**Kick-off: facade cleaning quadcopter**

A building-care company washes facades, roofs and solar panels, and wants to stop paying for scaffolding and rope teams. It will fly the machines itself and pay for every repair. We are to build it an electric quadcopter, fed with water by hose from a pump on the ground.

**Work**
- Carry 15 kg of hose and water, with total thrust of at least 1.5 times the loaded weight.
- Hover loaded for 15 minutes, on 5.2 kW at 52 V.
- Wash walls ahead while holding 2 to 3 m off, measured from the machine's centre.
- Wash surfaces below: with the nozzle 2 m up, cover a strip 1.5 m wide without moving sideways.
- Show the pilot everything from straight down to 20 degrees above level.
- Work in its own spray and in light rain.

**Given interfaces**
- Pump: 100 bar, 15 l/min, with peaks of 200 bar. The hose ends in the usual M22 x 1.5 coupling.
- Battery: the company's 52 V, 41 Ah pack, 164 x 262 x 106 mm and 9 kg. Crews change it without tools.

**Handling and repair**
- Without hose, 25 kg at most, which is the company's limit for one person's lift.
- Packed without tools, it stands between van wheel arches 1.2 m apart.
- Crews replace a propeller blade, a speed controller or a spray unit on site with hand tools, without opening the central frame.

**Making it**
We build 200 a year, at a factory cost of no more than 12,000 euros. We are a machining and assembly shop. We can't lay up carbon fibre, and the tooling money covers five injection moulds at most.

The designer's answer:

**What hangs below**

The hose sets the size of everything. I budget 24.7 kg for the machine, but the pieces as I detail them add up to about 28.2 kg, so I size for that until one is weighed. With the hose it is 43.2 kg, or 43.2 x 9.81 / 4 = 106 N a rotor. The hose hangs behind the centre, so the rear rotors lift about 112 N each.

The water pushes back. A 1.5 mm nozzle passes 15 l/min at 100 bar and reacts with 2 x 10 MPa x 1.77 mm2 = 35 N. That costs about 5 degrees of lean against 424 N of weight.

**Rotors, and a clear way to the wall**

For a given thrust, hover power falls as the propeller grows. A 700 mm propeller would need 920/700 = 1.3 times the power of a 920 mm one, 6.8 kW against the 5.2 allowed, so I take 920. With the arms in an X and 1440 mm across the diagonal, neighbouring hubs stand 1018 mm apart and the discs clear each other by 98 mm. A plus layout would put a rotor over the jet and the camera, and its front edge 1180 mm ahead instead of 969.

Each motor drives its propeller directly. A smaller motor with a gearbox would be lighter, but would add a reducer to seal and service in the spray. At 3400 rpm I expect 200 N for 8.5 N m, and the motor gives 9 N m peak. Scaled down, the rear rotors hover at 8.5 x 112 / 200 = 4.8 N m against 5 N m continuous, which is too close to trust: a motor must hold that torque on the bench until its temperature settles, and a stronger one must go in if it overheats. The 12 mm shaft runs in two sealed 6001 bearings. A wave washer preloads them with 54 N in the direction of thrust, so the upper one sees about 250 N, small beside its static rating of about 2 kN.

The price decides the blades. At 1,600 a year they are injection moulded in glass-filled nylon, one mould for each hand; laid-up carbon is beyond the shop. Each pivots between the jaws of a milled hub, and spin throws it straight. Spin also pulls it outward with about 2.2 kN, so the neck keeps nearly the root's full 9 mm depth, with only narrow coring slots. Wet nylon under alternating load is my main doubt: a soaked first blade must be spun to overspeed, and others run under that load until they crack, which sets the hours a blade may fly.

**Arms that fold down**

Each arm is bought carbon tube, 40 mm outside and 36 inside, with a section modulus of 2,160 mm3, or about 1,810 where the frame clamps' dowels pierce it. Full thrust makes 200 N x 574 mm = 115 N m at the outer dowels, or 63 MPa in the tube alone.

Folded sideways along the flanks, front and rear arms would collide: their pins stand 512 mm apart, and each arm reaches 362 mm from its pin to its motor. Folding down from a pin 362 mm out leaves the arm's end 160 mm above the floor. The pin lies 15 mm below the tube's axis, so thrust presses the upper faces of the joint together. The 72 N m there puts about 72 / 0.039 = 1.85 kN on the 6 mm stainless pin, 33 MPa in double shear. A threaded collar, 50 x 1.5 mm, draws the halves together by hand and carries the opening load from the arm's weight and from landings. It also closes the joint all round against water, which a lever latch would not. Two disc springs give the pin 0.8 N m of drag, which damps the swing of a folded arm. That can't hold up a released arm, which weighs on the pin with some 7 N m, so crews lower it by hand. A spring catch must hold the arm up until someone has a hand on it. How it can do so and still let the collar slide 48 mm out over the joint is yet to be worked out.

With the blades straight, the folded machine is about 1.37 m wide, too much for the van. With them turned back along the arms it is 0.79 m.

**Frame, legs and battery**

Two 3 mm plates, 50 mm apart, squeeze each arm's square root between clamps at 72 mm centres; full thrust makes a couple of 1.7 kN there. Plates and bay panels are phenolic laminate routed from sheet. It is less stiff than carbon, but it suits the shop and the price. Most of the joints are milled or turned from 6061, since a few hundred to a few thousand of each a year don't pay for casting dies. The moulded canopy keeps rain off and lets the ranging radar see through it. With the two blades and the lamp lens it makes four moulds.

Carbon struts lean out 22 degrees to skids 634 mm apart. The battery bay hangs between them on four clamps. The pack slides in on two plastic rails, with foam to take up its tolerance, and a door with two slide bolts closes behind it.

The hose hangs from an eye at the rear of the bay, on the centre line. Its 150 N bends a 16 x 6 mm bar to 84 MPa at the nearest screw holes, and to 160 MPa at 1.9 g; 6061-T6 yields at about 240.

**Two jets**

One turning head at the end of a boom could wash both ways, but 1 kg at 1.3 m needs 13 N m of trim all the time. I fit two units.

For walls, a fixed lance puts the nozzle about 1350 mm ahead of the centre, nearly 380 mm beyond the rotors. At 2 m from the wall that leaves it 0.65 m away. The lance runs 66 mm to one side to pass the camera, so the nozzle toes out 3 degrees and the reaction passes through the aircraft's vertical axis. Straight ahead, it would yaw the machine with 35 x 0.066 = 2.3 N m. The 10 x 1 mm stainless pipe sees 20 MPa x 4.5 / 1 = 90 MPa at the pump's peak, and a carbon tube stiffens it.

For roofs, a short pipe under the bay swings 22.5 degrees each way. The jet acts 13 mm off the pivot and asks 35 x 0.013 = 0.46 N m of a waterproof servo that holds 2 N m and peaks at 5.8. The rest is there for the pressurised hose loop, whose stiffness I must measure.

The camera is a bought three-axis gimbal on rubber mounts. If its 315 g sits 10 mm out of balance, it asks 0.03 N m of motors rated at 0.1.

**Leads, assembly and repair**

Hover draws 5,200 / 52 = 100 A through an anti-spark plug on a leg, which is also the isolator, and 16 mm2 leads to a board between the plates. Each arm has one ready-made harness, with lugs inside and one plug under the speed controller. A flat comb in the arm's root stores the slack that folding draws out.

The motors are built on the bench, then the folds and arms. Harnesses go into the roots, the roots between the plates, and the arms onto the roots. Canopy, legs, bay, lance and propellers follow. A crew changes a blade by two M8 screws and a cap, and a speed controller by four screws in its housing, four of its own and three phase plugs; it then lifts off the arm's plug, and the lamp's lead is taken off. Each spray unit is held by four screws; the swinging one's lie under the battery, and its hose must be unscrewed and its servo plug pulled too.

**Check against the brief**

The model that follows doesn't have the arm catches yet. It can't be released until it has them, the blades' hours are known and the tests below are passed.

- 15 kg of hose, thrust reserve 1.5: 800 / 424 = 1.9 on paper; thrust to be tested.
- 5.2 kW: 4 x 4.5 N m x 259 rad/s = 4.7 kW at the shafts, so it holds only if the drives reach 90%. To be tested.
- 15 minutes: 2,132 Wh x 0.8 / 5.2 kW = 20 minutes; to be tested.
- Holding 2 to 3 m off: a ranging radar is fitted; to be tested. At 3 m the nozzle is 1.65 m from the wall and its 25 degree jet about 0.73 m wide there. Whether that still cleans isn't shown; a trial on a dirty wall must tell, and may call for a narrower jet.
- Strip of 1.5 m: about 1.54 m on paper, so it must be measured in flight, and the swing widened if it falls short. The swing gives 2 x 2 m x tan 22.5 = 1.66 m and the nozzle's own sideways travel 0.1 m more, but low down, with most of the hose on the ground, leaning nearly 3 degrees against the jet costs about 0.22 m.
- View: the range is met up to 15 degrees of lean, as the gimbal tilts from 90 + 15 = 105 degrees down to 20 + 15 = 35 up. One that went from 90 down to 25 up would do only in still air with the wall jet off. Low on a wall, with most of the hose on the ground, 35 N against 28.2 x 9.81 = 277 N leans the machine 7 degrees nose-down and would leave 18 up. A headwind takes more, and a tailwind costs the view straight down. At 15 degrees the flight controller warns the pilot, who stops washing. That leaves 277 x tan 15 - 35 = 39 N for a headwind; how strong a wind that is must be tested. Looking up while leaning far, the pilot sees between the front propellers, which blur both sides of the picture. The lance also stands in the picture ahead and hides a thin strip of it. The brief says everything, so this stays open: will the company let the pilot move sideways to see the rest, or must the camera be placed elsewhere?
- Spray and rain: to be tested.
- Pump: coupling met, with M22 x 1.5 on both inlets. The lance pipe carries the 200 bar peak at 90 MPa, where 304 stainless yields at about 205; the joints need a proof test.
- Battery change without tools: met, as two slide bolts and one plug are worked by hand, and the bay would still take a pack 5 mm wider, longer and higher.
- 25 kg: missed by about 3 kg, so two people lift it. Taking off the spray unit not in use saves about a kilogram. For one person the pack must come out first, which leaves 28.2 - 9 = 19.2 kg; does the company accept that?
- Van: met at 0.79 m against 1.2. Only friction holds the folded blades, so the kit has four red hook-and-loop straps, 25 x 600 mm, one to go round each arm and its two blades.
- Site repairs with hand tools: met for blade, speed controller and both spray units. The swinging head's servo leads part at a sealed plug under the bay; unbroken, they would tie it to the converter and flight controller under the canopy.
- Five moulds: met, with four.
- 12,000 euros: not costed; the whole parts list must be priced at 200 a year before release. Moulded blades, routed phenolic and stock carbon tube serve it.

Losing one rotor brings a quadcopter down, so the ground below must be kept clear. Posts and 100 m of barrier tape go with each machine. They close off the ground as far out as it flies high, with pilot and pump outside, since a parachute may open too late this low. At 2 m up that alone would let people stand within a metre of the rotors, so the barriers never stand nearer than 10 m to where it flies. Along a 10 m stretch of wall, flying 3 m off it, the tape is enough for work up to 20 m high, 10 + 2 x 3 + 4 x 20 = 96 m; higher work needs more.

design.py (build123d, millimetres) builds the pieces and their assembly, and ends with product, the parts list, where each made piece names the folder of its shop programs. Its other words: bodies: what moves as one, the first standing still; joins: how the copies of a body hold; joints: a tree, each at 0 in the pose drawn; stops: copies that meet at the end of a range; loops: pins that close a linkage; cables: drawn only; order: each copy with the way it comes from, and how far; show: about six seconds of the product at work; carries: the load of its use; yearly: how many are made in a year; spec: the ratings, loads, sizes and flows of such a product; drives: what moves each axis; tools: tool points with their payload; balances: it walks, flies, swims or balances. Part 1 of 5:

FILE: design.py
"""Facade cleaning quadcopter: 1440 mm X frame with folding arms, zoom camera, wall lance and swinging spray head. The nose points to -y."""

import math
from collections import defaultdict

from build123d import *


# ---------------------------------------------------------------- sizes
PITCH = {3: 0.5, 4: 0.7, 5: 0.8, 6: 1, 8: 1.25, 10: 1.5}  # ISO metric coarse
CLEAR = {3: 3.4, 4: 4.5, 5: 5.5, 6: 6.6, 8: 8.4, 10: 10.5}
LEAD_IN = 0.5

DECK_Z, DECK_GAP, PLATE_T = 572, 50, 3  # top of the lower plate; room between the plates
BELLY_Z, TOP_Z = DECK_Z - PLATE_T, DECK_Z + DECK_GAP + PLATE_T
RIM_GAP, RIM_SEAL, RIM_LIP = 3, 4.2, 2  # from the lower plate to the canopy, and the sponge seal that fills it, squeezed 29%
UPPER_HALF = [(90, -136), (136, -90), (136, 90), (90, 136)]
POST_D, POST_THREAD = 7, 8.5
POSTS = [(s * a, t * b) for a, b in ((44, 114), (114, 36)) for s in (1, -1) for t in (1, -1)]
CLOSURE_AT, CLOSURE_L, CLOSURE_T, TAB_AT, TAB_L = 127, 132, 2, 38, 16
BOARD_FLATS, BOARD_T, SPACER_H = 124, 2, 7
BOARD_HOLES = [(s * 53, t * 20) for s in (1, -1) for t in (1, -1)]
OUTLET, SENSE = (4, 48), (0, -50)  # where the thin leads meet the board
MAIN_AT, MAIN_TERMINAL, MAIN_LUG = (-22, 11), (16, 12, 8), (15, 32, 9, 2)  # terminals: side, height, thread; lugs: width, reach, barrel, thickness
ARM_AT, ARM_TERMINAL, ARM_LUG = (44, 8), (10, 8, 5), (9, 19, 5.5, 1)
GROMMET_HOLE = 24
POWER_WAY, CAMERA_WAY, SERVO_WAY = (-102, 4), (0, -92), (0, 100)  # cable ways through the lower plate
GLAND_PITCH, BREATHER_AT, BREATHER_D = 6, (102, 0), 12
DECK_WAYS = [(0, -62), (0, 62)]  # cable ways through the avionics deck
LEAD_D, LEAD_PITCH, ARM_LEADS = 9.5, 11, (5.3, 5.3, 3)  # the battery's 16 mm2 leads, and each arm's two of 10 AWG and its signal lead
WELL_FLATS = BOARD_FLATS + 6  # the power board lifts out through the upper plate
RACK_HALF, RACK_Z = [(30, -82), (121, -43), (121, 43), (50, 122)], TOP_Z + SPACER_H + PLATE_T  # the avionics deck and its top
RACK_POSTS = [(x, y) for x, y in POSTS if y > RACK_HALF[0][1]]
TRAY_L, TRAY_W, TRAY_T, GEL_D, GEL_H, GEL_END = 86, 76, 2, 16, 18, 5.5  # the steel tray and the flight controller, 188 g together, float on four gel mounts
TRAY_HOLES = [(s * 27, t * 36) for s in (1, -1) for t in (1, -1)]
MODULE_END = 31
MODULES = {  # x, y, width, length, height, half the distance of its two screws (a quarter for the converter, which is wider than long)
    "RTK receiver": (74, 0, 44, 2 * MODULE_END, 20, 22),
    "Radio": (-74, 0, 44, 2 * MODULE_END, 20, 22),
    "Converter": (0, 96, 64, 32, 18, 10),
}
CONTROLLER_SIZE, CONTROLLER_HOLE, SIDE_SOCKET = (44, 78, 24), 28, 24
RADAR_Y, RADAR_Z, RADAR_SIZE, RADAR_HOLE = -138, 650, (60, 16, 34), 20
ANGLE_T, ANGLE_R, ANGLE_W, ANGLE_FOOT, ANGLE_H = 2, 2, 52, 26, 32

# Canopy: its plan, and across it at each y the crown's height, then (x, z) of ridge, valley, shoulder and knee, then the eaves' height
CANOPY_Z, CANOPY_WALL, PORT_R, BOSS_Z, DRAFT = 567, 2.2, 166, 668, 1
LEAN = math.tan(math.radians(DRAFT))
CANOPY_HALF = [(62, -169), (86, -148.8), (150, -84.8), (150, -42), (156, -12), (156, 78.8), (68, 166.8)]
CANOPY_ROWS = [
    (-180, 673, (72, 671), (85, 664), (99, 661), (120, 654), 640),
    (-150, 686, (79, 678), (91, 667), (103, 664), (121, 656), 641),
    (-105, 696, (79, 683), (92, 669), (106, 664), (122, 656), 640),
    (-60, 701, (75, 688), (89, 672), (107, 668), (122, 659), 640),
    (-15, 703, (67, 693), (84, 677), (108, 675), (122, 667), 652),
    (50, 703, (56, 697), (75, 682), (109, 682), (122, 671), 640),
    (115, 697, (46, 694), (63, 680), (106, 678), (120, 665), 636),
    (180, 685, (39, 683), (55, 672), (103, 672), (120, 661), 636),
]
EAVES_X, EAVES_R = 166, 3
PORT_W, PORT_RIM = 48, 54
CANOPY_LUGS = [(s * 46, t * 152) for s in (1, -1) for t in (1, -1)]
MAST_Y, MAST_Z, MAST_H, MAST_SEAT_T, PUCK_D, PUCK_H = 130, 698, 14, 3, 65, 18
GASKET_T, GASKET_SET = 1.5, 1.2  # under the mast, free and squeezed
AERIAL_X, AERIAL_Z, AERIAL_L, SIDE_X = 179, 585, 138, 156
STATUS_Z, REAR_Y = 586, 166.8

# Arms: x runs out along the tube from the centre
ARM_ANGLES = {"front left": -45, "rear left": 45, "rear right": 135, "front right": 225}  # left and right as the pilot flies it
DIHEDRAL, ROOT_X, CLAMP_SPREAD = 2, 114, 36
TUBE_D, TUBE_BORE, SEAT_D = 40, 36, 40.1
STUB_X, STUB_L, STUB_W, STUB_R, BLEND_FROM, BLEND_TO, BLEND_D, BLEND_END = 68, 260, 42, 8, 112, 188, 54, 41.7
DOWEL_D, DOWEL_L, DOWEL_Y = 5, 12, 6  # a dowel through each half clamp keys plate and stub together; off centre, so that no clamp fits the wrong way
BUNG_L, BUNG_SQUEEZE, BUNG_WAYS, GUIDE_L, GUIDE_WEB = 7, 0.95, [(ARM_AT[1], -4), (-ARM_AT[1], -4), (0, 7)], 28, 7
CLAMP_L, CLAMP_W, CLAMP_BOLT = 14, 60, 25.5
FOLD_X, PIN_Z, KNUCKLE_R, KNUCKLE_ROOM, TONGUE_W = 362, -15, 6.5, 9.5, 9  # the hinge lies inside the collar
PIN_D, PIN_HEAD, PIN_HEAD_L, PIN_PLAY, PIN_THREAD, PIN_SLOT = 6, 8, 8, 0.04, 7.5, (1.6, 1.5)  # the pin's head slides in one ear of the fork and bears on the tongue
PIVOT_BUSH, FORK_DEPTH, FORK_PLAY, EAR_T, EAR_SEAT = (7, 4.5, 11, 0.5), 7.5, 0.3, 3, 15  # a plain bearing in each cheek of the tongue: outside, length, flange and its thickness
DISC_SET, DISC, PIN_WASHER = 0.7, (12, 6.2, 0.6, 0.95), (12, 3.2, 1.5)  # outside the other ear, a screw sets two disc springs (outside, bore, thickness, free height) to 530 N: 0.8 N m of drag
SLEEVE_D, PILOT_D, LOCK_THREAD, LOCK_PITCH, FOLD_WAY, FOLD_BORE, FOLD_WEB = 45, 48.2, 50, 1.5, 20, 38, 14
ROOT_END, ROOT_SEAT, THREAD_FROM, THREAD_TO, ROOT_BOLTS = -75, -34, -25.5, -15.5, (-59, -45)  # measured from the pin
ARM_SEAT, ARM_END, ARM_BOLT, FLAT_AT, LIP_X = 20, 83, 75, 22, 18
SEAL_X, SEAL_D, SEAL_W, SEAL_CORD = -28, 47, 2.7, 2  # the greased ring bites in the last two turns, and keeps the collar from working loose
COLLAR_FROM, COLLAR_TO, COLLAR_D, BAND_D, BAND_TO, COLLAR_BORE, FLUTES, FLUTE_D = -31, 21, 56, 58, -18, 50.5, 12, 13
COLLAR_TRAVEL = 48
COIL_X, COIL_R, COIL_PITCH, COIL_TURNS, COIL_STARTS = 108, 12, 82, 2, (-30, -150, 90)  # the leads coil round a comb in the stub; the fold draws them 32 mm, in toward its spine
COMB_W, COMB_T, COMB_SPINE, COMB_TOOTH, COMB_TANG, GUIDE_SLIT = 35, 2, 6, 8, (4, 20), 5.6
RING_L, RING_D, RING_LUG, RING_DROP, RING_SCREW, RING_SLIT = 9, 48, 14, 32, 27.5, 3.2
SPIGOT_D, SLIT_L = 43, 17  # each ring closes the slit end of its sleeve onto the tube
MOTOR_X = 724  # puts the hubs on the 1440 mm wheelbase
TUBE_X = FOLD_X + ARM_SEAT
TUBE_L, LEAD_HOLE_X, LEAD_HOLE = 391.5, 582, 20

# Pods: x from the motor's axis, z from the tube's
MOUNT_FROM, MOUNT_TO, MOUNT_R, MOUNT_FLAT, PAD_Z, PAD_T, PAD_W, PAD_L, NECK_W, STEP_Z = -51, 44, 23.5, 22.5, 30, 5, 66, 60, 30, 23.5
FIN_W, FIN_Z, FIN_TO, FIN_SLIT, PINCH_Z, PINCH_X, WINDOW_X, TWIST_X = 16, -34, 26, 2, -28.5, (-38, -12, 14), (-32, -4, 24), (-45, 10)
BASE_SCREWS = [(s * 24, t * 28) for s in (1, -1) for t in (1, -1)]
BASE_D, BASE_H, BASE_RIM, BASE_FLOOR, STATOR_BORE, STATOR_Z, TOWER_H, PHASE_Z, PHASE_HOLE = 112, 18, 2, 2, 36, 19, 39, 6.5, 8.6
STATOR_D, STATOR_H, SLOTS, POLES = 96, 20, 36, 42
BEARING_6001, BEARING_688, BEARING_GAP = (12, 17.1, 28, 8), (8, 10.6, 16, 5), 20.5  # bore, inner ring, outside, width
SEAT_TIGHT, CLIP, CLIP_GROOVE = 0.025, (29.4, 23.6, 1.2), 1.3  # the upper bearing (C3) is shrunk into an N7 seat with retaining compound, is still tight 60 K warmer, and lies between a shoulder and a DIN 472 circlip
SEAT_PLAY, CREEP_CORD, CREEP_D, CREEP_Z = 0.02, 1.5, 30.4, (3.5, 5.5)  # the lower one slides, and an O-ring in its seat, squeezed 20%, keeps it from creeping round
FLOAT, WAVE_SET, WAVE = 0.5, 1.5, (27.8, 24, 0.3)  # a wave washer, 2.3 high when free, lifts it with 54 N: the way of the thrust, so that neither bearing ever runs unloaded
BELL_D, BELL_Z, BELL_H, BELL_WALL, BELL_TOP, VENTS, VENT_Z, VENT_H, VENT_CUTTER, VENT_AT = 108, 48.5, 30, 1.5, 2.5, 10, 24, 3, 80, 89.5
SHAFT_D, SHAFT_FLANGE, SHAFT_Z = 12, 38, PAD_Z + FLOAT + 0.3
BELL_SCREWS, SINK_D = [(0, 12.5), (0, -12.5)], {3: 6.8}  # under the hub
HUB_Z, HUB_W, PIVOT, JAW_T, BLOCK_HALF, ROOT_T, WASHER_T, CAP_T, BUSH_D = BELL_Z + BELL_H, 28, 37, 12, 23, 9, 1.5, 7, 12
ROOT_PLAY, BUSH_SINK, BUSH_RISE = 0.3, 2, 3.5  # each pivot screw clamps its bush, never the blade
DRAG_RING, DRAG_SET = (15, 2.5), 2  # an O-ring in the cap, squeezed 20%, gives the blade its friction
HUB_H = JAW_T + ROOT_T + 2 * WASHER_T + ROOT_PLAY
HUB_SCREWS = [(s * 13, t * 8.5) for s in (1, -1) for t in (1, -1)]  # four M4 on a 31 mm circle
BLADE_ROOT_R, BLADE_NECK, BLADE_RAMP = 12, 18, (12, 3)  # the root runs into the neck on a ramp (length, fall), with no step
BLADE_ROWS = [  # from the pivot: x, then y and z of the leading edge, y and z of the trailing edge, and the thickness. The tip rises so that spin takes the thrust's moment off the neck
    (16, 13.5, 0, -13.5, 0, 8.8), (34, 16, 2, -21, -4, 8.4), (58, 23, 8, -39, -11, 7), (95, 27, 12, -45, -13, 5.4),
    (150, 25, 14, -40, -6, 4.4), (220, 21, 16, -32, 2, 4), (300, 16, 18, -25, 9, 3.4), (370, 11, 20, -19, 14.5, 2.7),
    (408, 6, 20.5, -16, 17.3, 2.2), (423, -2, 20, -14, 18.2, 1.8),
]
BLADE_LANDS = [8.5, 6.5, 1.5] + [1] * (len(BLADE_ROWS) - 3)  # the edges thicken into the neck, which keeps the root's full section
BLADE_CAMBERS = [0, 0.01] + [0.04] * (len(BLADE_ROWS) - 2)  # of the chord
BLADE_SKIN, BLADE_RIBS, BLADE_RIB_PITCH, BLADE_CORE_Z = 3.4, 3, 5.8, 16
BLADE_RIB = [(0, 4), (40, 4), (70, 2.2), (150, 2.2)]  # x and width: through the neck the ribs leave only narrow slots
BLADE_CORE = [(5, -9.6), (26, -9.6), (58, -29), (95, -27), (145, -14), (145, 12), (95, 20), (58, 19), (30, 9.6), (5, 9.6)]
PROP_ANGLES = {"front left": 50, "rear left": 26, "rear right": 144, "front right": 62}
CLOCKWISE = ("front left", "rear right")
ESC_X, ESC_L, ESC_W, ESC_SKIRT, ESC_TOP, ESC_ROOF, ESC_BEVEL, FLOOR_T, FLOOR_W = -116.5, 119, 50, 17, 44, 41, 4, 3, 46
HUMP_X, HUMP_L, HUMP_W, HUMP_H, FIN_SLOTS, FIN_PITCH = -32, 46, 33, 10, 6, 4.2
ESC_SLOT_AT, ESC_SLOT = (46, 35), (12, 3.2, 0.8)  # the shallow slot in each side
ESC_SCREWS, ESC_SEAT = [(s * (ESC_L / 2 - 6), t * 19.5) for s in (1, -1) for t in (1, -1)], 39.5  # sunk in the roof
DRIVER_X, DRIVER_SIZE, DRIVER_FOOT, DRIVER_SINK = ESC_X - 13, (70, 42, 11), 2.5, 4.5  # the potted controller stands on four feet and is screwed to the floor plate
DRIVER_SCREWS, DRIVER_Z = [(s * 24, t * 16.5) for s in (1, -1) for t in (1, -1)], STEP_Z + FLOOR_T + DRIVER_FOOT
DRIVER_PAD, DRIVER_PAD_T, DRIVER_PAD_SEAT = (68, 40, 3), 2, 0.5  # a thermal gap pad over its whole top lies in a recess of the finned roof, squeezed 25%
PHASE_PITCH, BULLET = 12, (4, 8, 5.5, 12)  # bullet plugs: pin and sleeve
ARM_PLUG, SLEEVE_FLANGE = (11, 15, 9), 1  # the arm's harness ends in one keyed plug, which passes the fold's bushes and lies shut in under the controller
SLEEVE_WAYS, LAMP_LEAD_D = [(0, 4), (0, -4), (-3.5, 0), (7.2, 0)], 2.4  # of the two power leads, the signal lead and the lamp's
SADDLE_X, TONGUE_X, FLOOR_SCREW = -165, -43, 11
LENS_D, LENS_L, LENS_WALL, LENS_SEAT, LENS_FACETS, LAMP_D, LAMP_T, LAMP_PLUG = 46, 24, 2.8, 6, 12, 39.6, 1.6, 6
LENS_EYE, LENS_CUT = 10, 0.7

# Landing gear
SKID_X, SKID_Z, SKID_FRONT, SKID_L, GRIP_D, GRIP_BORE, GRIP_L = 317, 19, -266, 500, 38, 19, 143
LEG_D, LEG_BORE, LEG_SEAT, LEG_Y, SPLAY = 20, 17, 20.1, 70, 22
LEG_RING, LUG_W, LUG_TO, LUG_SCREW, LEG_SLIT = 13, 15, 21, 16.5, 3.2
SOCKET_L, SOCKET_BLOCK, SOCKET_W, SOCKET_STOP, SOCKET_PINCH = 44, 16, 44, 10, (-38, -26)
SOCKET_SCREWS = [(x, y) for x in (-10, 9) for y in (-17, 17)]
TEE_L, TEE_H, TEE_STOP, TEE_SCREWS = 40, 40, 12, [(s * 16, z) for s in (1, -1) for z in (20, 34)]
BRACE_Z, BRACE_L, BRACE_X, NOSE_TO, BRACE_PINCH = 426, 28, 130, 28, (3, 19)
PLUG_Z, PLUG_OUT, HOLDER_L = 502, 25, 50
TAN, COS = math.tan(math.radians(SPLAY)), math.cos(math.radians(SPLAY))
SOCKET_X = SKID_X - (BELLY_Z - SKID_Z) * TAN
STRUT_L = (BELLY_Z - SKID_Z) / COS - SOCKET_STOP - TEE_STOP
NOSE_X = BRACE_X - (SKID_X - (BRACE_Z - SKID_Z) * TAN)

# Battery bay
BAY_X, BAY_FRONT, BAY_REAR, BAY_Z, BAY_H, PANEL_T = 97, -140, 140, 408, 115, 2.5
FLOOR_X, FLOOR_FRONT, BAR_W, BAR_T, BAR_HALF, BAR_SCREW = 108, -151, 16, 6, 137, 102.5
CORNER_W, CORNER_X, CORNER_Y = 10, BAY_X - PANEL_T - 5, (BAY_FRONT + PANEL_T + 5, 125)
HINGE_Z, HINGE_PITCH, FACE_SCREWS = (22.5, 92.5), 12, (12, 57.5, 103)  # heights above the floor
SIDE_SCREWS = [z + s * HINGE_PITCH / 2 for z in HINGE_Z for s in (-1, 1)]
BRACKET_SCREW, BRACKET_Z = 17, 9
SLOT_L, SLOT_W, SLOT_PITCH, SLOT_ROWS, SLOT_ANGLE = 30, 8.5, 38, 15, 32
LATCH_X, LATCH_PITCH, LATCH_THROW, BOLT_D, BOLT_Y, DOOR_HINGE_X, DOOR_OPEN = -75, 19, 8, 4, 4, 86, 110
BATTERY_SIZE, BATTERY_Y = (164, 262, 106), (BAY_FRONT + PANEL_T + BAY_REAR) / 2  # it may be 5 mm wider, 5.5 longer and 6 higher before it meets anything hard
RAIL_W, RAIL_H, RAIL_FOOT, RAIL_WALL, RAIL_RAMP = 22, 20, 3, 2.5, 55  # it slides in on two rails
RAIL_X, RAIL_L, BATTERY_Z = 90, 220, RAIL_FOOT
FOAM_SIZE, FOAM_RAMP, FOAM_X = (12, 150, 8), 60, 72  # foam liners on the rails' walls and under the top take up that room, squeezed 31% and 25%
STOP_SIZE, STOP_X = (12, 50, 5), 62  # flat stops at both ends of the pack stand higher than the nuts in the door
PAD_SIZE, PAD_FOAM, PAD_RISE = (60, 20, 4), 9, 38  # the door squeezes the pads at both ends by 1.25, with 20 N
LEAD_NOTCH, SERVO_DUCT, DUCT_D = (-55, 118), (-CORNER_X, -116), 9
SERVO_PLUG = (14, 18, 9, 8)  # under the duct the spray head's leads part: outside and length of each half, then the spigot's diameter and length
EYE_D, EYE_BORE, EYE_STUD = 28, 16, 10  # the hose's weight hangs at the rear, beside both inlets and behind both jets

# Camera
CAMERA_Y, CAMERA_Z, SHELF_T, ROLL_Y, DAMPER_D, DAMPER_H = -250, 425, 5, 59, 12, 12
SHELF_Z = BELLY_Z - SPACER_H - SHELF_T
SHELF_HOLES = [(s * 22, y) for s in (1, -1) for y in (-104, -146)]
CAMERA_DAMPERS, GIMBAL_SCREWS = [(s * 31, t * 31) for s in (1, -1) for t in (1, -1)], [(s * 15, t * 15) for s in (1, -1) for t in (1, -1)]
GIMBAL_Z = SHELF_Z - DAMPER_H - PLATE_T
WORK_LEAN = 15  # degrees; here the flight controller warns the pilot to stop washing, and so far the camera still sees from straight down to 20 above level

# Spray head: the swinging unit, which sprays downward onto roofs and solar panels
# Its y is that of the pipe
SPRAY_Y, SWING_X, SWING_Z, SWING, SERVO_X, CRANK, PIPE_OFF = -35, -9, 261, 22.5, -54, 40, 13
HEAD_X, HEAD_STEP, HEAD_Z, HEAD_FRONT, HEAD_REAR, HEAD_WALL = (-86, 25, 38), 272, (226, 294), -21, 24, 7
HEAD_POSTS = [(x, y) for x in (-75, 16) for y in (-15, 17)]
HEAD_SCREWS = [(-80, 288), (21, 288), (-81, 232), (33, 248)]
HOSE_SLOT = (-5.5, 57, 22)  # x, length, width
HEAD_NOTCHES, SEAM_Z, SEAM = [(14, 266), (-20, 258)], 288, (1.6, 0.5)  # inner lower corners of the steps beside the back's raised panel; width and depth of the seam under the top
HATCH_AT, HATCH_SIZE, HATCH_T, HATCH_HOLE, HATCH_SINK, HATCH_TO = (-53, 249), (48, 40), 2, 26, 3, -27
HATCH_BOSS, HATCH_SCREWS = (22, 1), [(s * 19, t * 14) for s in (1, -1) for t in (1, -1)]
SERVO_OFF = 10  # from its output to the middle of its case
SERVO_SCREWS = [(SERVO_OFF + s * 24, t * 5) for s in (1, -1) for t in (1, -1)]
CARRIER_T, CARRIER_X, CARRIER_Y = 4, (-83, 34), (SPRAY_Y - 23, SPRAY_Y + 25)
CARRIER_Z = BAY_Z - PLATE_T - CARRIER_T
CARRIER_SCREWS = [(x, y) for x in (-62, 27) for y in (SPRAY_Y - 16, SPRAY_Y + 18)]
HEAD_POST_L = CARRIER_Z - HEAD_Z[1]
INLET_Y, INLET_Z, INLET_BLOCK, INLET_SCREW, WATER_BORE = CORNER_Y[1], 380, (34, 16), 12.5, 4
BLOCK_TOP, BLOCK_DROP, INLET_SPIGOT, INLET_NOSE, INLET_FLATS, FLAT_W, FLAT_R = BAY_Z - PLATE_T - BAR_T, 25, 16, 26, 24, 5, 7
END_HEX, END_BEND, END_ANGLE, END_FERRULE, END_CLOCK = (14, 6), (9, 8), 45, (15, 24), (20, 20)  # the jumper hose's elbow ends, and how each is turned on its fitting
PIPE_THREAD, PIPE_SOCKET, PIPE_SEAL = 8.8, 10, (7, 1.5)  # every water joint is M10 x 1, and squeezes an O-ring on the floor of its socket by 20%
CRADLE_T, CRADLE_TOP, CRADLE_END, PIPE_D, PIPE_BORE, PIPE_TOP, PIPE_END, PIPE_SCREWS, LINK_T = 18, 10, -68, 14, 6, 20, -101, (-54, -63), 3
PIPE_SEAT = 14.5  # drilled: room for the tube as drawn and painted; two set screws press it to the far side

# Wall lance: a stainless pipe in a carbon tube, level under the bay, which reaches past the rotors.
LANCE_X, LANCE_Z, TOE = 66, 372, 3  # it runs beside the camera and the spray head; its nozzle toes out, so that the jet's reaction passes through the aircraft's centre
LANCE_REAR, LANCE_L, LANCE_BEND, LANCE_DROP = 200, 1500, 30, 18
LINER_D, LINER_WALL, LANCE_D, LANCE_BARE = 10, 1, 14, (60, 15)  # the pipe bears 90 MPa at 200 bar; it is bare at each end
WELD_NECK, WELD_NECK_L, WELD_SEAT, WELD_DEPTH, WELD_LAP = 15, 9, 10.1, 10, 9  # each end fitting is TIG-welded on, with the pipe just off its socket's floor
NIPPLE_FLATS, HEX_H, CAP_H, CLAMP_GAP, STAY_T, STAY_PLAY = 17, 6, 12, 1, 3, 0.3
LANCE_TIP, LINER_END = LANCE_REAR - LANCE_L, (0, LANCE_L + LANCE_BEND, -LANCE_BEND - LANCE_DROP)
FOOT_Z = LINER_END[2] + WELD_LAP - WELD_NECK_L  # the top of the inlet's hexagon, from the lance's axis
STAY_Z, STAY_REACH = FOOT_Z - (HEX_H + STAY_T) / 2, LANCE_TIP + LINER_END[1] - INLET_Y

UP, DOWN, AHEAD, ASTERN, LEFT, RIGHT = (0, 0, 1), (0, 0, -1), (0, -1, 0), (0, 1, 0), (1, 0, 0), (-1, 0, 0)
BASE = (Align.CENTER, Align.CENTER, Align.MIN)
HANG = (Align.CENTER, Align.CENTER, Align.MAX)


# ---------------------------------------------------------------- features that many pieces share
def at(x, y, z, way=UP):
    """A place whose z axis points along way."""
    return Location(Plane((x, y, z), x_dir=(0, 1, 0) if abs(way[0]) > 0.99 else Vector(0, 1, 0).cross(Vector(way)) if way[0] else (1, 0, 0), z_dir=way))


def moved(place, plane):
    return Plane(place * plane.location)


def outline(points, plane=Plane.XY):
    """A face inside the points; a third number rounds that corner."""
    with BuildSketch(mode=Mode.PRIVATE) as sketch:
        Polygon(*[p[:2] for p in points], align=None)
        for x, y, radius in (p for p in points if len(p) == 3):
            fillet(sketch.vertices().sort_by_distance((x, y, 0))[0], radius)
    face = sketch.sketch.face()
    return plane * (face if face.normal_at().Z > 0 else -face)


def whole(half):
    """An outline from its +x half."""
    return half + [(-x, *rest) for x, *rest in reversed(half)]


def spin(profile, axis=Axis.Z, mode=Mode.ADD):
    """Turns a profile of (diameter, length) points about the axis."""
    points = [(d / 2, h) if axis == Axis.Z else (h, d / 2) for d, h in profile]
    revolve(outline(points, Plane.XZ), axis, mode=mode)


def bore(places, d, depth):
    """Holes that go in from each place, against its z axis."""
    with Locations(*places):
        Cylinder(d / 2, depth, align=HANG, mode=Mode.SUBTRACT)


def tap(places, size, depth):
    """Blind threads at their major diameter, with the drilled hole three pitches deeper."""
    bore(places, size, depth)
    bore(places, size - PITCH[size], depth + 3 * PITCH[size])


def lead_in(places, d):
    with Locations(*places):
        Cone(d / 2, d / 2 + LEAD_IN, LEAD_IN, align=HANG, mode=Mode.SUBTRACT)


def countersunk(places, size, depth):
    bore(places, CLEAR[size], depth)
    with Locations(*places):
        Cone(CLEAR[size] / 2, SINK_D[size] / 2, (SINK_D[size] - CLEAR[size]) / 2, align=HANG, mode=Mode.SUBTRACT)


def holes(points, d):
    """Round holes in the sketch that is being drawn."""
    with Locations(*points):
        Circle(d / 2, mode=Mode.SUBTRACT)


def turn(point, degrees):
    c, s = math.cos(math.radians(degrees)), math.sin(math.radians(degrees))
    return point[0] * c - point[1] * s, point[0] * s + point[1] * c


def round_inside(sketch, radius, near):
    """Rounds the corners nearest to the points."""
    fillet([sketch.vertices().sort_by_distance((*p, 0))[0] for p in near], radius)


def lattice(x0, x1, y0, y1, angle, clear=()):
    """Staggered slanting slots in a panel's sketch, shortened at the frame and round the spots (x, y, radius) that stay solid."""
    r, cx, cy, slots = SLOT_W / 2, (x0 + x1) / 2, (y0 + y1) / 2, []
    free = lambda x, y: x0 + r <= x <= x1 - r and y0 + r <= y <= y1 - r and all(math.hypot(x - a, y - b) > c + r for a, b, c in clear)
    spot = lambda along, row: tuple(a + b for a, b in zip(turn((along, row * SLOT_ROWS), angle), (cx, cy)))
    for row in range(-12, 13):
        for k in range(-6, 7):
            start = (k + row % 2 / 2) * SLOT_PITCH - (SLOT_L - SLOT_W) / 2
            run = [t for t in (start + i * (SLOT_L - SLOT_W) / 4 for i in range(5)) if free(*spot(t, row))]
            if len(run) > 1 and free(*spot((run[0] + run[-1]) / 2, row)):
                slots.append(Location((*spot((run[0] + run[-1]) / 2, row), 0), angle) * SlotCenterToCenter(run[-1] - run[0], SLOT_W, mode=Mode.PRIVATE))
    add(slots, mode=Mode.SUBTRACT)


def tube_profile(outside, inside, length, edge=0.3):
    return [(inside, 0), (outside - 2 * edge, 0), (outside, edge), (outside, length - edge), (outside - 2 * edge, length), (inside, length)]


def turned(profile, axis=Axis.Z):
    with BuildPart() as part:
        spin(profile, axis)
    return part.part


# ---------------------------------------------------------------- centre frame
CLAMP_HOLES = [turn((ROOT_X + s * CLAMP_SPREAD, t * CLAMP_BOLT), a) for a in ARM_ANGLES.values() for s in (1, -1) for t in (1, -1)]
LEG_HOLES = [(s * (SOCKET_X + x), t * LEG_Y + y) for s in (1, -1) for t in (1, -1) for x, y in SOCKET_SCREWS]
DOWELS = [[turn((ROOT_X + s * CLAMP_SPREAD, s * t * DOWEL_Y), a) for a in ARM_ANGLES.values() for s in (1, -1)] for t in (-1, 1)]  # in the lower plate, and in the upper
ANGLE_HOLES = [(s * RADAR_HOLE, RADAR_Y + ANGLE_FOOT - 7) for s in (1, -1)]


def module_holes(name):
    x, y, width, length, _, half = MODULES[name]
    return [(x, y + s * half) if length > width else (x + s * 2 * half, y) for s in (1, -1)]


def frame_holes():
    """What both plates have: bolt holes for the root clamps and posts, and slots for the closures' tabs."""
    holes(CLAMP_HOLES, CLEAR[4])
    holes(POSTS, CLEAR[3])
    with PolarLocations(CLOSURE_AT, 4), Locations((0, TAB_AT), (0, -TAB_AT)):
        SlotOverall(TAB_L + 1.2, CLOSURE_T + 0.8, rotation=90, mode=Mode.SUBTRACT)


def canopy_plan(inset, z=0):
    plan = outline(whole([(*p, 9) for p in CANOPY_HALF]))
    return Pos(0, 0, z) * (Face(plan.outer_wire().offset_2d(-inset)) if inset else plan)


def make_lower_plate():
    with BuildPart() as part:
        with BuildSketch():
            add(canopy_plan(CANOPY_WALL + RIM_GAP))
            frame_holes()
            holes(DOWELS[0], DOWEL_D + 0.1)
            holes([BREATHER_AT], BREATHER_D)
            holes(LEG_HOLES, CLEAR[4])
            holes(BOARD_HOLES + SHELF_HOLES + CANOPY_LUGS, CLEAR[3])
            holes([POWER_WAY, CAMERA_WAY, SERVO_WAY], GROMMET_HOLE)
        extrude(amount=PLATE_T)
    return part.part


def make_upper_plate():
    with BuildPart() as part:
        with BuildSketch():
            add(outline(whole([(*p, 8) for p in UPPER_HALF])))
            frame_holes()
            holes(DOWELS[1], DOWEL_D + 0.1)
            holes(ANGLE_HOLES, CLEAR[3])
            with PolarLocations(99, 4):
                RectangleRounded(30, 52, 8, mode=Mode.SUBTRACT)
            add(outline([(*turn((WELL_FLATS / 2 / math.cos(math.pi / 8), 0), 22.5 + 45 * k), 8) for k in range(8)]), mode=Mode.SUBTRACT)
            holes(DECK_WAYS, GROMMET_HOLE)
        extrude(amount=PLATE_T)
    return part.part


def make_avionics_deck():
    with BuildPart() as part:  # six screws free it with all that it carries
        with BuildSketch():
            add(outline(whole([(*p, 6) for p in RACK_HALF])))
            holes(RACK_POSTS + TRAY_HOLES + [p for name in MODULES for p in module_holes(name)], CLEAR[3])
            holes(DECK_WAYS, GROMMET_HOLE)
            RectangleRounded(84, 52, 8, mode=Mode.SUBTRACT)
        extrude(amount=PLATE_T)
    return part.part


def make_side_closure():
    half = DECK_GAP / 2 - 0.1
    with BuildPart() as part:
        with BuildSketch():
            Rectangle(CLOSURE_L, 2 * half)
            with GridLocations(2 * TAB_AT, 0, 2, 1):
                Rectangle(TAB_L, DECK_GAP + 2 * PLATE_T - 1)
            holes([(s * TAB_AT + t * (TAB_L / 2 + 1.6), u * half) for s in (1, -1) for t in (1, -1) for u in (1, -1)], 3.2)  # reliefs for the cutter
            with GridLocations(40, 0, 3, 1):
                RectangleRounded(30, 28, 6, mode=Mode.SUBTRACT)
        extrude(amount=CLOSURE_T)
    return part.part


def root_clamp(rise):
    """Half a clamp for the square stub, drawn about the stub's axis, which lies rise above the plates' middle. Its foot slopes by the dihedral."""
    foot = Rot(0, DIHEDRAL, 0) * Pos(0, 0, -DECK_GAP / 2 - rise)
    with BuildPart() as part:
        with BuildSketch(Plane.YZ):
            with Locations((0, -4)):
                Rectangle(CLAMP_W, DECK_GAP, align=(Align.CENTER, Align.MAX))
            RectangleRounded(STUB_W + 0.06, STUB_W - 0.06, STUB_R, mode=Mode.SUBTRACT)  # it bears on the stub before the plates meet their posts
        extrude(amount=CLAMP_L / 2, both=True)
        split(bisect_by=Plane(foot), keep=Keep.TOP)
        bore([foot * at(0, s * CLAMP_BOLT, 0, DOWN) for s in (1, -1)], CLEAR[4], DECK_GAP)
        bore([foot * at(0, -math.copysign(DOWEL_Y, rise), 0, DOWN)], DOWEL_D - 0.02, DOWEL_L)
    return part.part


CLAMP_RISE = CLAMP_SPREAD * math.tan(math.radians(DIHEDRAL))


def make_low_clamp():
    return root_clamp(-CLAMP_RISE)


def make_high_clamp():
    return root_clamp(CLAMP_RISE)


FRAME_POST = tube_profile(POST_D, 0, DECK_GAP, LEAD_IN)


def make_frame_post():
    with BuildPart() as part:
        spin(FRAME_POST)
        tap([at(0, 0, DECK_GAP), at(0, 0, 0, DOWN)], 3, POST_THREAD)
    return part.part


SPACER = tube_profile(7, CLEAR[3], SPACER_H)


def make_spacer():
    return turned(SPACER)


ARM_POSTS = [Rot(0, 0, a) * Pos(ARM_AT[0], s * ARM_AT[1]) for a in ARM_ANGLES.values() for s in (1, -1)]  # plus, then minus
MAIN_POSTS = [Pos(MAIN_AT[0], s * MAIN_AT[1]) * Rot(0, 0, 180) for s in (1, -1)]


def make_power_board():
    with BuildPart() as part:
        with BuildSketch():
            RegularPolygon(BOARD_FLATS / 2, 8, major_radius=False, rotation=22.5)
            holes(BOARD_HOLES, 3.2)
            holes(ARM_POSTS, CLEAR[ARM_TERMINAL[2]])
            holes(MAIN_POSTS, CLEAR[MAIN_TERMINAL[2]])
        extrude(amount=BOARD_T)
    return part.part


def make_tray():
    with BuildPart() as part:
        with BuildSketch():
            RectangleRounded(TRAY_W, TRAY_L, 7)
            holes(TRAY_HOLES + [(0, CONTROLLER_HOLE), (0, -CONTROLLER_HOLE)], CLEAR[3])
            RectangleRounded(30, 36, 6, mode=Mode.SUBTRACT)
        extrude(amount=TRAY_T)
    return part.part


def make_radar_bracket():
    with BuildPart() as part:
        extrude(outline([(ANGLE_FOOT, 0), (ANGLE_FOOT, ANGLE_T), (ANGLE_T, ANGLE_T, ANGLE_R), (ANGLE_T, ANGLE_H), (0, ANGLE_H), (0, 0, ANGLE_R + ANGLE_T)], Plane.YZ), ANGLE_W / 2, both=True)
        bore([at(x, y - RADAR_Y, ANGLE_T) for x, y in ANGLE_HOLES], CLEAR[3], ANGLE_T)
        bore([at(s * RADAR_HOLE, ANGLE_T, RADAR_Z - TOP_Z, ASTERN) for s in (1, -1)], CLEAR[3], ANGLE_T)
    return part.part


# ---------------------------------------------------------------- canopy
def roof_section(row, sink):
    """The roof across one row, lowered by sink: one spline, with a pole on each crease and one close to either side of it."""
    y, crown, *creases, eaves = row
    side = [Vector(x - sink * 0.5, y, z - sink * 1.05) for x, z in creases] + [Vector(EAVES_X, y, eaves - sink * 1.3)]
    lead = Vector(side[0].X * 0.45, y, crown - sink)
    near = lambda corner, other: corner + (other - corner).normalized() * 4.5
    half = [lead, *(p for before, corner, after in zip([lead, *side], side, side[1:]) for p in (near(corner, before), corner, near(corner, after))), side[-1]]
    poles = [Vector(-p.X, p.Y, p.Z) for p in reversed(half)] + half
    roof = Edge.make_bspline(poles, [0] * 3 + list(range(len(poles) - 2)) + [len(poles) - 3] * 3, 3)
    foot = Wire.make_polygon([poles[-1], (EAVES_X, y, CANOPY_Z - 20), (-EAVES_X, y, CANOPY_Z - 20), poles[0]], close=False)
    return Wire([roof, *foot.edges()])


def canopy_body(inset):
    """The canopy's skin, or with an inset the room inside it."""
    plan = canopy_plan(inset, CANOPY_Z)
    with BuildPart() as part:
        add(Solid.make_loft([roof_section(row, inset) for row in CANOPY_ROWS]))
        extrude(plan, 160, dir=UP, taper=DRAFT, mode=Mode.INTERSECT)
        if not inset:
            fillet(part.faces().sort_by(Axis.Z)[-1].edges(), EAVES_R)
        with Locations((0, MAST_Y, MAST_Z - MAST_SEAT_T * bool(inset))):
            Cone(25 - inset, 20 - inset, 14, align=HANG)
        if inset:  # bosses under the roof take heat-set inserts
            with Locations(*[(*p, BOSS_Z) for p in CANOPY_LUGS]):
                add(turned([(4, 0), (8, 0), (8.8, 22), (3.8, 22), (4, 7)]), mode=Mode.SUBTRACT)
    return part.part


def port_section(width, radius, open_to=None):
    """A rounded square about the stub where it passes the canopy; a notch widens down to open_to."""
    z = DECK_Z + DECK_GAP / 2 + (PORT_R - ROOT_X) * math.tan(math.radians(DIHEDRAL))
    low = (width / 2 + (z + width / 2 - open_to) * LEAN, open_to) if open_to else (width / 2, z - width / 2, radius)
    return whole([low, (width / 2, z + width / 2, radius)])


def port_notches():
    """The ports open downward so that the canopy lifts off; the port collars close them."""
    return [Solid.extrude(outline(port_section(PORT_W + 0.4, 9.2, CANOPY_Z - 4), moved(Rot(0, 0, a), Plane.YZ.offset(PORT_R - 8))), (*turn((16, 0), a), 0)) for a in ARM_ANGLES.values()]


def on_wall(angle, distance, z):
    """A place on the canopy's leaning wall, with x pointing outward."""
    return Rot(0, 0, angle) * Pos(distance, 0, CANOPY_Z) * Rot(0, -DRAFT, 0) * Pos(0, 0, z - CANOPY_Z)


AERIAL_SEATS, STATUS_SEAT = [on_wall(a, SIDE_X, AERIAL_Z) for a in (0, 180)], on_wall(90, REAR_Y, STATUS_Z)
OUTWARD = at(0, 0, 0, LEFT)


def make_canopy():
    (foot, *skin), (opening, *lining) = (canopy_body(inset).faces().sort_by(Axis.Z) for inset in (0, CANOPY_WALL))
    with BuildPart() as part:
        add(Solid(Shell([*skin, Face(foot.outer_wire(), [opening.outer_wire()]), *lining])))
        add(port_notches(), mode=Mode.SUBTRACT)
        bore([at(0, MAST_Y, MAST_Z)], CLEAR[10], MAST_SEAT_T)
        bore([seat * Pos(1, 0) * OUTWARD for seat in AERIAL_SEATS], CLEAR[6], 5)
        bore([STATUS_SEAT * Pos(1, 0) * OUTWARD], CLEAR[8], 5)
    return part.part


def make_port_collar():
    inner = -CANOPY_WALL - 1.3  # the groove takes the wall and its lean
    with BuildPart() as part:
        extrude(outline(port_section(PORT_RIM, 12), Plane.YZ.offset(0.2)), 2.6)
        fillet(part.faces().sort_by(Axis.X)[-1].edges(), 1.2)
        chamfer(part.faces().sort_by(Axis.X)[0].edges(), 1)  # this and the lap's chamfer lead the canopy's wall into the groove
        extrude(outline(port_section(PORT_W, 9, CANOPY_Z), Plane.YZ), -CANOPY_WALL)
        extrude(outline(port_section(PORT_W, 9), Plane.YZ.offset(inner)), 0.2 - inner)
        with BuildPart():  # laps behind the canopy's wall
            lap = extrude(outline(port_section(PORT_RIM - 1, 11), Plane.YZ.offset(inner)), -2.4)
            chamfer(lap.faces().sort_by(Axis.X)[-1].edges(), 1.5)
        extrude(outline(port_section(STUB_W + 0.6, STUB_R + 0.3), Plane.YZ), 8, both=True, mode=Mode.SUBTRACT)
    return part.part


def stud_post(d, length, size, stud):
    """A round post with a threaded stud below z = 0."""
    return [(0, -stud), (size - 0.8, -stud), (size, 0.4 - stud), (size, -1.3), (0.75 * size, -1.3), (0.75 * size, 0)] + tube_profile(d, 0, length, LEAD_IN)[1:]


CANOPY_POST = stud_post(POST_D, BOSS_Z - DECK_Z, 3, 5.5)


def make_canopy_post():
    with BuildPart() as part:
        spin(CANOPY_POST)
        tap([at(0, 0, BOSS_Z - DECK_Z)], 3, 7.5)
    return part.part


MAST_BORE = 6  # passes the 5 mm plug that goes into the puck
MAST = [(MAST_BORE, -11), (9, -11), (10, -10.5), (10, -2.5), (8, -2.5), (8, 0), (36, 0), (36, 1.5), (30, 2.5), (12, 2.5),
        (12, MAST_H), (8, MAST_H), (8, MAST_H + 2.5), (10, MAST_H + 2.5), (10, MAST_H + 7.5), (9, MAST_H + 8), (MAST_BORE, MAST_H + 8)]


def make_mast():
    return turned(MAST)


# ---------------------------------------------------------------- arms
STUB = [(SEAT_D, 0), (BLEND_D, 0), (BLEND_D, BLEND_FROM), (BLEND_END, BLEND_TO), (SEAT_D, BLEND_TO)]
STUB_BOLTS = [FOLD_X + x - STUB_X for x in ROOT_BOLTS]
CLAMP_STEP = CLAMP_SPREAD / math.cos(math.radians(DIHEDRAL))
STUB_DOWELS = [Pos(ROOT_X - STUB_X + s * CLAMP_STEP, 0) * Rot(0, DIHEDRAL, 0) * at(0, s * t * DOWEL_Y, t * DECK_GAP / 2, (0, 0, t)) for s in (1, -1) for t in (1, -1)]


def make_arm_stub():
    with BuildPart() as part:
        spin(STUB, Axis.X)
        with BuildSketch(Plane.YZ):
            RectangleRounded(STUB_W, STUB_W, STUB_R)
        extrude(amount=BLEND_TO, mode=Mode.INTERSECT)
        bore(STUB_DOWELS, DOWEL_D + 0.1, DOWEL_L)
    return part.part

def make_stub_tube():
    with BuildPart() as part:
        spin(tube_profile(TUBE_D, TUBE_BORE, STUB_L, LEAD_IN), Axis.X)
        bore([at(x, 0, TUBE_D / 2) for x in STUB_BOLTS], CLEAR[3], TUBE_D)
        bore(STUB_DOWELS, DOWEL_D + 0.1, DOWEL_L)
    return part.part


GUIDE_X = FOLD_X + (sum(ROOT_BOLTS) - GUIDE_L) / 2


def make_lead_guide():
    """It lies in the stub's end: its web covers the two bolts, and the leads slide past on either side. They are laid in through its slits, so that neither lugs nor plug pass a hole."""
    with BuildPart() as part:
        with BuildSketch() as sketch:
            Circle(TUBE_BORE / 2 - 1.7)
            Rectangle(GUIDE_WEB, TUBE_BORE, mode=Mode.SUBTRACT)
            fillet(sketch.vertices(), 3)
        ways = extrude(amount=GUIDE_L, mode=Mode.PRIVATE)
        Cylinder(TUBE_BORE / 2 - 0.2, GUIDE_L, align=BASE)
        add(ways, mode=Mode.SUBTRACT)
        chamfer([e for face in part.faces().filter_by(Plane.XY) for wire in face.inner_wires() for e in wire.edges()], 0.8)
        with GridLocations(TUBE_BORE, 0, 2, 1):
            Box(10, GUIDE_SLIT, GUIDE_L, align=BASE, mode=Mode.SUBTRACT)
        bore([at(0, TUBE_BORE / 2, FOLD_X + x - GUIDE_X, ASTERN) for x in ROOT_BOLTS], CLEAR[3] + 0.4, TUBE_BORE)
        Box(COMB_T + 0.4, COMB_TANG[1] + 0.4, COMB_TANG[0], align=BASE, mode=Mode.SUBTRACT)  # takes the comb's tang
    return part.part


def make_lead_comb():
    """The harness is wound on it on the bench. A tooth stands between each two leads, above and below in turn, and the tube then shuts the gaps."""
    teeth = [(COIL_X - GUIDE_X + COIL_PITCH * k / 6, (-1) ** (k + 1)) for k in range(2, 6 * COIL_TURNS - 1)]
    start, (deep, wide) = teeth[0][0] - COMB_TOOTH, COMB_TANG

    def side(s):
        edge, tip = s * COMB_SPINE / 2, s * COMB_W / 2
        tooth = lambda x: [(x - COMB_TOOTH / 2, edge, 3.1), (x - COMB_TOOTH / 2, tip, 3), (x + COMB_TOOTH / 2, tip, 3), (x + COMB_TOOTH / 2, edge, 3.1)]
        return [(start, edge), *(p for x, up in teeth if up == s for p in tooth(x)), (-deep, edge, 3.1), (-deep, s * wide / 2, 2), (deep, s * wide / 2)]

    with BuildPart() as part:
        extrude(outline(side(-1) + side(1)[::-1]), COMB_T)
    return part.part


TUBE_BOLTS = [FOLD_X + ARM_BOLT - TUBE_X, *(MOTOR_X + x - TUBE_X for x in TWIST_X)]


def make_arm_tube():
    with BuildPart() as part:
        with BuildSketch(Plane.YZ):
            Circle(TUBE_D / 2)
            Circle(TUBE_BORE / 2, mode=Mode.SUBTRACT)
        extrude(amount=TUBE_L)
        bore([at(x, TUBE_D / 2, 0, ASTERN) for x in TUBE_BOLTS], CLEAR[3], TUBE_D)
        bore([at(LEAD_HOLE_X - TUBE_X, 0, TUBE_D / 2)], LEAD_HOLE, TUBE_D / 2)
    return part.part


def hinge_side(way, knuckle):
    """Side view of one half of the fold, on side way of the pin: it butts above the pin and is relieved at 45 degrees below it."""
    slant = KNUCKLE_R * math.sqrt(0.5)
    with BuildSketch(mode=Mode.PRIVATE) as sketch:
        add(outline([(0, 30), (way * 100, 30), (way * 100, PIN_Z - 15), (way * 15, PIN_Z - 15), (0, PIN_Z)]))
        with Locations((0, PIN_Z)):
            Circle(KNUCKLE_R if knuckle else KNUCKLE_ROOM, mode=Mode.ADD if knuckle else Mode.SUBTRACT)
        if knuckle:
            round_inside(sketch, 3.1, [(0, PIN_Z + KNUCKLE_R), (way * slant, PIN_Z - slant)])
    return Plane.XZ * sketch.sketch


ROOT_WINDOW, ARM_WINDOW = (-52, 20, 11), (48, 32, 11)  # x, length, width


def sleeve_windows(x, length, width):
    for k in range(4):
        with BuildSketch(moved(Rot(45 + 90 * k, 0, 0), Plane.XY.offset(15)), mode=Mode.PRIVATE) as window:
            with Locations((x, 0)):
                SlotOverall(length, width)
        extrude(window.sketch, 10, mode=Mode.SUBTRACT)


def sleeve_slit(end):
    with BuildSketch(mode=Mode.PRIVATE) as slit:
        with Locations((end, 0)):
            SlotOverall(2 * SLIT_L, RING_SLIT)
    extrude(slit.sketch, -SLEEVE_D, mode=Mode.SUBTRACT)


ROOT_TIP, ARM_TIP, FLANGE_X = ROOT_END - RING_L, ARM_END + RING_L, COLLAR_FROM - 1
CHEEK_Y = TONGUE_W / 2 + PIVOT_BUSH[3]
FORK_W, FORK_Y, DISC_Y = 2 * CHEEK_Y + FORK_PLAY, -FORK_PLAY / 2, CHEEK_Y + EAR_T
ROOT_OUTSIDE = [(SPIGOT_D - 1, ROOT_TIP), (SPIGOT_D, ROOT_TIP + LEAD_IN), (SPIGOT_D, ROOT_END), (SLEEVE_D, ROOT_END), (SLEEVE_D, FLANGE_X - 3), (53, FLANGE_X - 3), (54, FLANGE_X - 2.5), (54, FLANGE_X), (LOCK_THREAD, FLANGE_X),
                (LOCK_THREAD, SEAL_X - SEAL_W / 2), (SEAL_D, SEAL_X - SEAL_W / 2), (SEAL_D, SEAL_X + SEAL_W / 2), (LOCK_THREAD, SEAL_X + SEAL_W / 2), (LOCK_THREAD, THREAD_TO - 1), (PILOT_D, THREAD_TO), (PILOT_D, KNUCKLE_R + 0.5)]
ROOT_INSIDE = [(SEAT_D + 0.6, ROOT_TIP), (SEAT_D, ROOT_TIP + 0.3), (SEAT_D, ROOT_SEAT), (FOLD_BORE, ROOT_SEAT), (FOLD_BORE, -FOLD_WEB), (FOLD_WAY, -FOLD_WEB), (FOLD_WAY, KNUCKLE_R + 0.5)]


def make_fold_root():
    with BuildPart() as part:
        spin(ROOT_OUTSIDE + ROOT_INSIDE[::-1], Axis.X)
        extrude(hinge_side(-1, True), 30, both=True, mode=Mode.INTERSECT)
        with Locations((0, FORK_Y, 0)):
            Box(2 * FORK_DEPTH, FORK_W, 30, align=HANG, mode=Mode.SUBTRACT)  # the fork; behind it the slanted face runs right across, and stops the folded arm
        sleeve_slit(ROOT_TIP)
        bore([at(0, -30, PIN_Z, AHEAD)], PIN_HEAD, 30)
        bore([at(0, 30, PIN_Z, ASTERN)], PIN_D, 30)
        bore([at(0, 30, PIN_Z, ASTERN)], EAR_SEAT, 30 - DISC_Y)  # the disc springs' seat
        with Locations(*[at(sum(ROOT_BOLTS) / 2, 0, s * FLAT_AT, (0, 0, s)) for s in (1, -1)]):
            Box(26, 20, 3, align=BASE, mode=Mode.SUBTRACT)
        bore([at(x, 0, FLAT_AT) for x in ROOT_BOLTS], CLEAR[3], 2 * FLAT_AT)
        sleeve_windows(*ROOT_WINDOW)
    return part.part


ARM_OUTSIDE = [(PILOT_D, -KNUCKLE_R - 0.5), (PILOT_D, LIP_X), (SLEEVE_D, LIP_X), (SLEEVE_D, ARM_END), (SPIGOT_D, ARM_END), (SPIGOT_D, ARM_TIP - LEAD_IN), (SPIGOT_D - 1, ARM_TIP)]
ARM_INSIDE = [(FOLD_WAY, -KNUCKLE_R - 0.5), (FOLD_WAY, FOLD_WEB), (FOLD_BORE, FOLD_WEB), (FOLD_BORE, ARM_SEAT), (SEAT_D, ARM_SEAT), (SEAT_D, ARM_TIP - 0.3), (SEAT_D + 0.6, ARM_TIP)]


def make_fold_sleeve():
    with BuildPart() as part:
        spin(ARM_OUTSIDE + ARM_INSIDE[::-1], Axis.X)
        extrude(hinge_side(1, True), 30, both=True, mode=Mode.INTERSECT)
        bore([at(0, s * 30, PIN_Z, (0, s, 0)) for s in (1, -1)], 2 * KNUCKLE_ROOM, 30 - TONGUE_W / 2)  # room for the fork's ears
        bore([at(0, 30, PIN_Z, ASTERN)], PIVOT_BUSH[0], 60)
        with Locations(*[at(ARM_BOLT, s * FLAT_AT, 0, (0, s, 0)) for s in (1, -1)]):
            Box(12, 20, 3, align=BASE, mode=Mode.SUBTRACT)
        bore([at(ARM_BOLT, FLAT_AT, 0, ASTERN)], CLEAR[3], 2 * FLAT_AT)
        sleeve_slit(ARM_TIP)
        sleeve_windows(*ARM_WINDOW)
    return part.part


PIN_BACK, PIN_END = -CHEEK_Y - PIN_HEAD_L, DISC_Y + 2 * DISC_SET  # the washer bottoms on the pin's end, which fixes the springs' load
FOLD_PIN = [(0, PIN_BACK), (PIN_HEAD - 1, PIN_BACK), (PIN_HEAD - PIN_PLAY, PIN_BACK + LEAD_IN), (PIN_HEAD - PIN_PLAY, -CHEEK_Y), (PIN_D - PIN_PLAY, -CHEEK_Y), (PIN_D - PIN_PLAY, PIN_END - 0.3), (PIN_D - 0.6, PIN_END), (0, PIN_END)]


def make_fold_pin():
    with BuildPart() as part:
        spin(FOLD_PIN)
        tap([at(0, 0, PIN_END)], 3, PIN_THREAD)
        with Locations((0, 0, PIN_BACK)):  # a driver holds it here while its screw is tightened
            Box(PIN_HEAD, *PIN_SLOT, align=BASE, mode=Mode.SUBTRACT)
    return part.part


COLLAR_OUTSIDE = [(BAND_D - 2, COLLAR_FROM), (BAND_D, COLLAR_FROM + 1), (BAND_D, BAND_TO - 1), (COLLAR_D, BAND_TO), (COLLAR_D, COLLAR_TO - 2), (COLLAR_D - 3, COLLAR_TO)]
# The collar screws onto the root, and its lip draws the sleeve's shoulder toward it, so that the two halves butt under load
COLLAR_CORE, THREAD_RELIEF = PILOT_D + 0.2, 3
COLLAR_INSIDE = [(COLLAR_BORE + 1.2, COLLAR_FROM), (COLLAR_BORE, COLLAR_FROM + 1.2), (COLLAR_BORE, THREAD_FROM), (LOCK_THREAD, THREAD_FROM), (LOCK_THREAD, THREAD_TO), (COLLAR_BORE, THREAD_TO),
                 (COLLAR_BORE, THREAD_TO + THREAD_RELIEF), (COLLAR_CORE, THREAD_TO + THREAD_RELIEF), (COLLAR_CORE, LIP_X), (SLEEVE_D + 0.3, LIP_X), (SLEEVE_D + 0.3, COLLAR_TO)]
FLUTE_AT, FLUTE_END = COLLAR_D / 2 + FLUTE_D / 2 - 1.3, BAND_TO + 5


def make_lock_collar():
    with BuildPart() as part:
        spin(COLLAR_OUTSIDE + COLLAR_INSIDE[::-1])
        with BuildSketch(Plane.XY.offset(FLUTE_END)):
            with PolarLocations(FLUTE_AT, FLUTES):
                Circle(FLUTE_D / 2)
        extrude(amount=COLLAR_TO - FLUTE_END, mode=Mode.SUBTRACT)
    return part.part


def make_clamp_ring():
    foot = -math.sqrt((RING_D / 2) ** 2 - (RING_LUG / 2) ** 2)
    with BuildPart() as part:
        with BuildSketch() as sketch:
            Circle(RING_D / 2)
            add(outline(whole([(RING_LUG / 2, -RING_DROP, 1.5), (RING_LUG / 2, 0)])))
            round_inside(sketch, 3.1, [(RING_LUG / 2, foot), (-RING_LUG / 2, foot)])
            Circle(SPIGOT_D / 2 + 0.05, mode=Mode.SUBTRACT)
            Rectangle(RING_SLIT, 2 * RING_DROP, align=(Align.CENTER, Align.MAX), mode=Mode.SUBTRACT)
        extrude(amount=RING_L)
        bore([at(RING_LUG / 2, -RING_SCREW, RING_L / 2, LEFT)], CLEAR[3], RING_LUG / 2)
        bore([at(-RING_LUG / 2, -RING_SCREW, RING_L / 2, RIGHT)], 3, RING_LUG / 2)
    return part.part


# ---------------------------------------------------------------- pods
WAVE_SEAT = (WAVE[0] + 0.4, WAVE_SET - FLOAT)


def mount_section():
    """The motor mount's extruded section: a ring with a pad above and a fin below."""
    with BuildSketch(mode=Mode.PRIVATE) as sketch:
        Circle(MOUNT_R)
        Rectangle(2 * MOUNT_FLAT, 60, mode=Mode.INTERSECT)
        add(outline(whole([(FIN_W / 2, FIN_Z, 2), (FIN_W / 2, 0), (NECK_W / 2, 0), (NECK_W / 2, PAD_Z - PAD_T, 2), (PAD_W / 2, PAD_Z - PAD_T, 1), (PAD_W / 2, PAD_Z, 1)])))
        Circle(SEAT_D / 2, mode=Mode.SUBTRACT)
    return sketch.sketch


def make_motor_mount():
    with BuildPart() as part:
        extrude(Plane.YZ.offset(MOUNT_FROM) * mount_section(), MOUNT_TO - MOUNT_FROM, dir=LEFT)
        Box(200, FIN_SLIT, 40, align=HANG, mode=Mode.SUBTRACT)
        with Locations(*[(s * (PAD_L / 2 + 15), 0, STEP_Z) for s in (1, -1)]):
            Box(30, 80, 10, align=BASE, mode=Mode.SUBTRACT)
        with Locations((FIN_TO + 15, 0, -MOUNT_R)):
            Box(30, 30, 20, align=HANG, mode=Mode.SUBTRACT)
        with BuildSketch(Plane.XZ):
            with Locations(*[(x, 0) for x in WINDOW_X]):
                RectangleRounded(14, 19, 4.5)
        extrude(amount=30, both=True, mode=Mode.SUBTRACT)
        with BuildSketch(Plane.XY.offset(PAD_Z)):  # the pad is cut back to its four ears
            with GridLocations(0, PAD_W, 1, 2):
                RectangleRounded(36, PAD_W - NECK_W - 5, 6.2)
        extrude(amount=-PAD_T, mode=Mode.SUBTRACT)
        bore([at(0, 0, PAD_Z)], WAVE[1], 20)  # room for the shaft's end screw
        bore([at(0, 0, PAD_Z)], *WAVE_SEAT)  # the wave washer lies here
        bore([at(x, y, PAD_Z) for x, y in BASE_SCREWS], CLEAR[4], PAD_T)
        bore([at(TONGUE_X, s * FLOOR_SCREW, STEP_Z) for s in (1, -1)], 3, 9)
        bore([at(x, MOUNT_FLAT, 0, ASTERN) for x in TWIST_X], CLEAR[3], 2 * MOUNT_FLAT)
        bore([at(x, FIN_W / 2, PINCH_Z, ASTERN) for x in PINCH_X], CLEAR[4], FIN_W / 2)
        bore([at(x, -FIN_W / 2, PINCH_Z, AHEAD) for x in PINCH_X], 4, FIN_W / 2)
    return part.part


BEARINGS_H = FLOAT + 2 * BEARING_6001[3] + BEARING_GAP
PRESS_FROM = BEARINGS_H - BEARING_6001[3]
BASE_OUTSIDE = [(BASE_D - 3, 0), (BASE_D, 1.5), (BASE_D, BASE_H - 1), (BASE_D - 2, BASE_H), (STATOR_BORE + 4, BASE_H), (STATOR_BORE + 4, STATOR_Z), (STATOR_BORE - 0.04, STATOR_Z), (STATOR_BORE - 0.04, TOWER_H - LEAD_IN), (STATOR_BORE - 1.04, TOWER_H)]
LOWER_SEAT, UPPER_SEAT, CLIP_Z = BEARING_6001[2] + SEAT_PLAY, BEARING_6001[2] - SEAT_TIGHT, (PRESS_FROM - CLIP_GROOVE, PRESS_FROM)
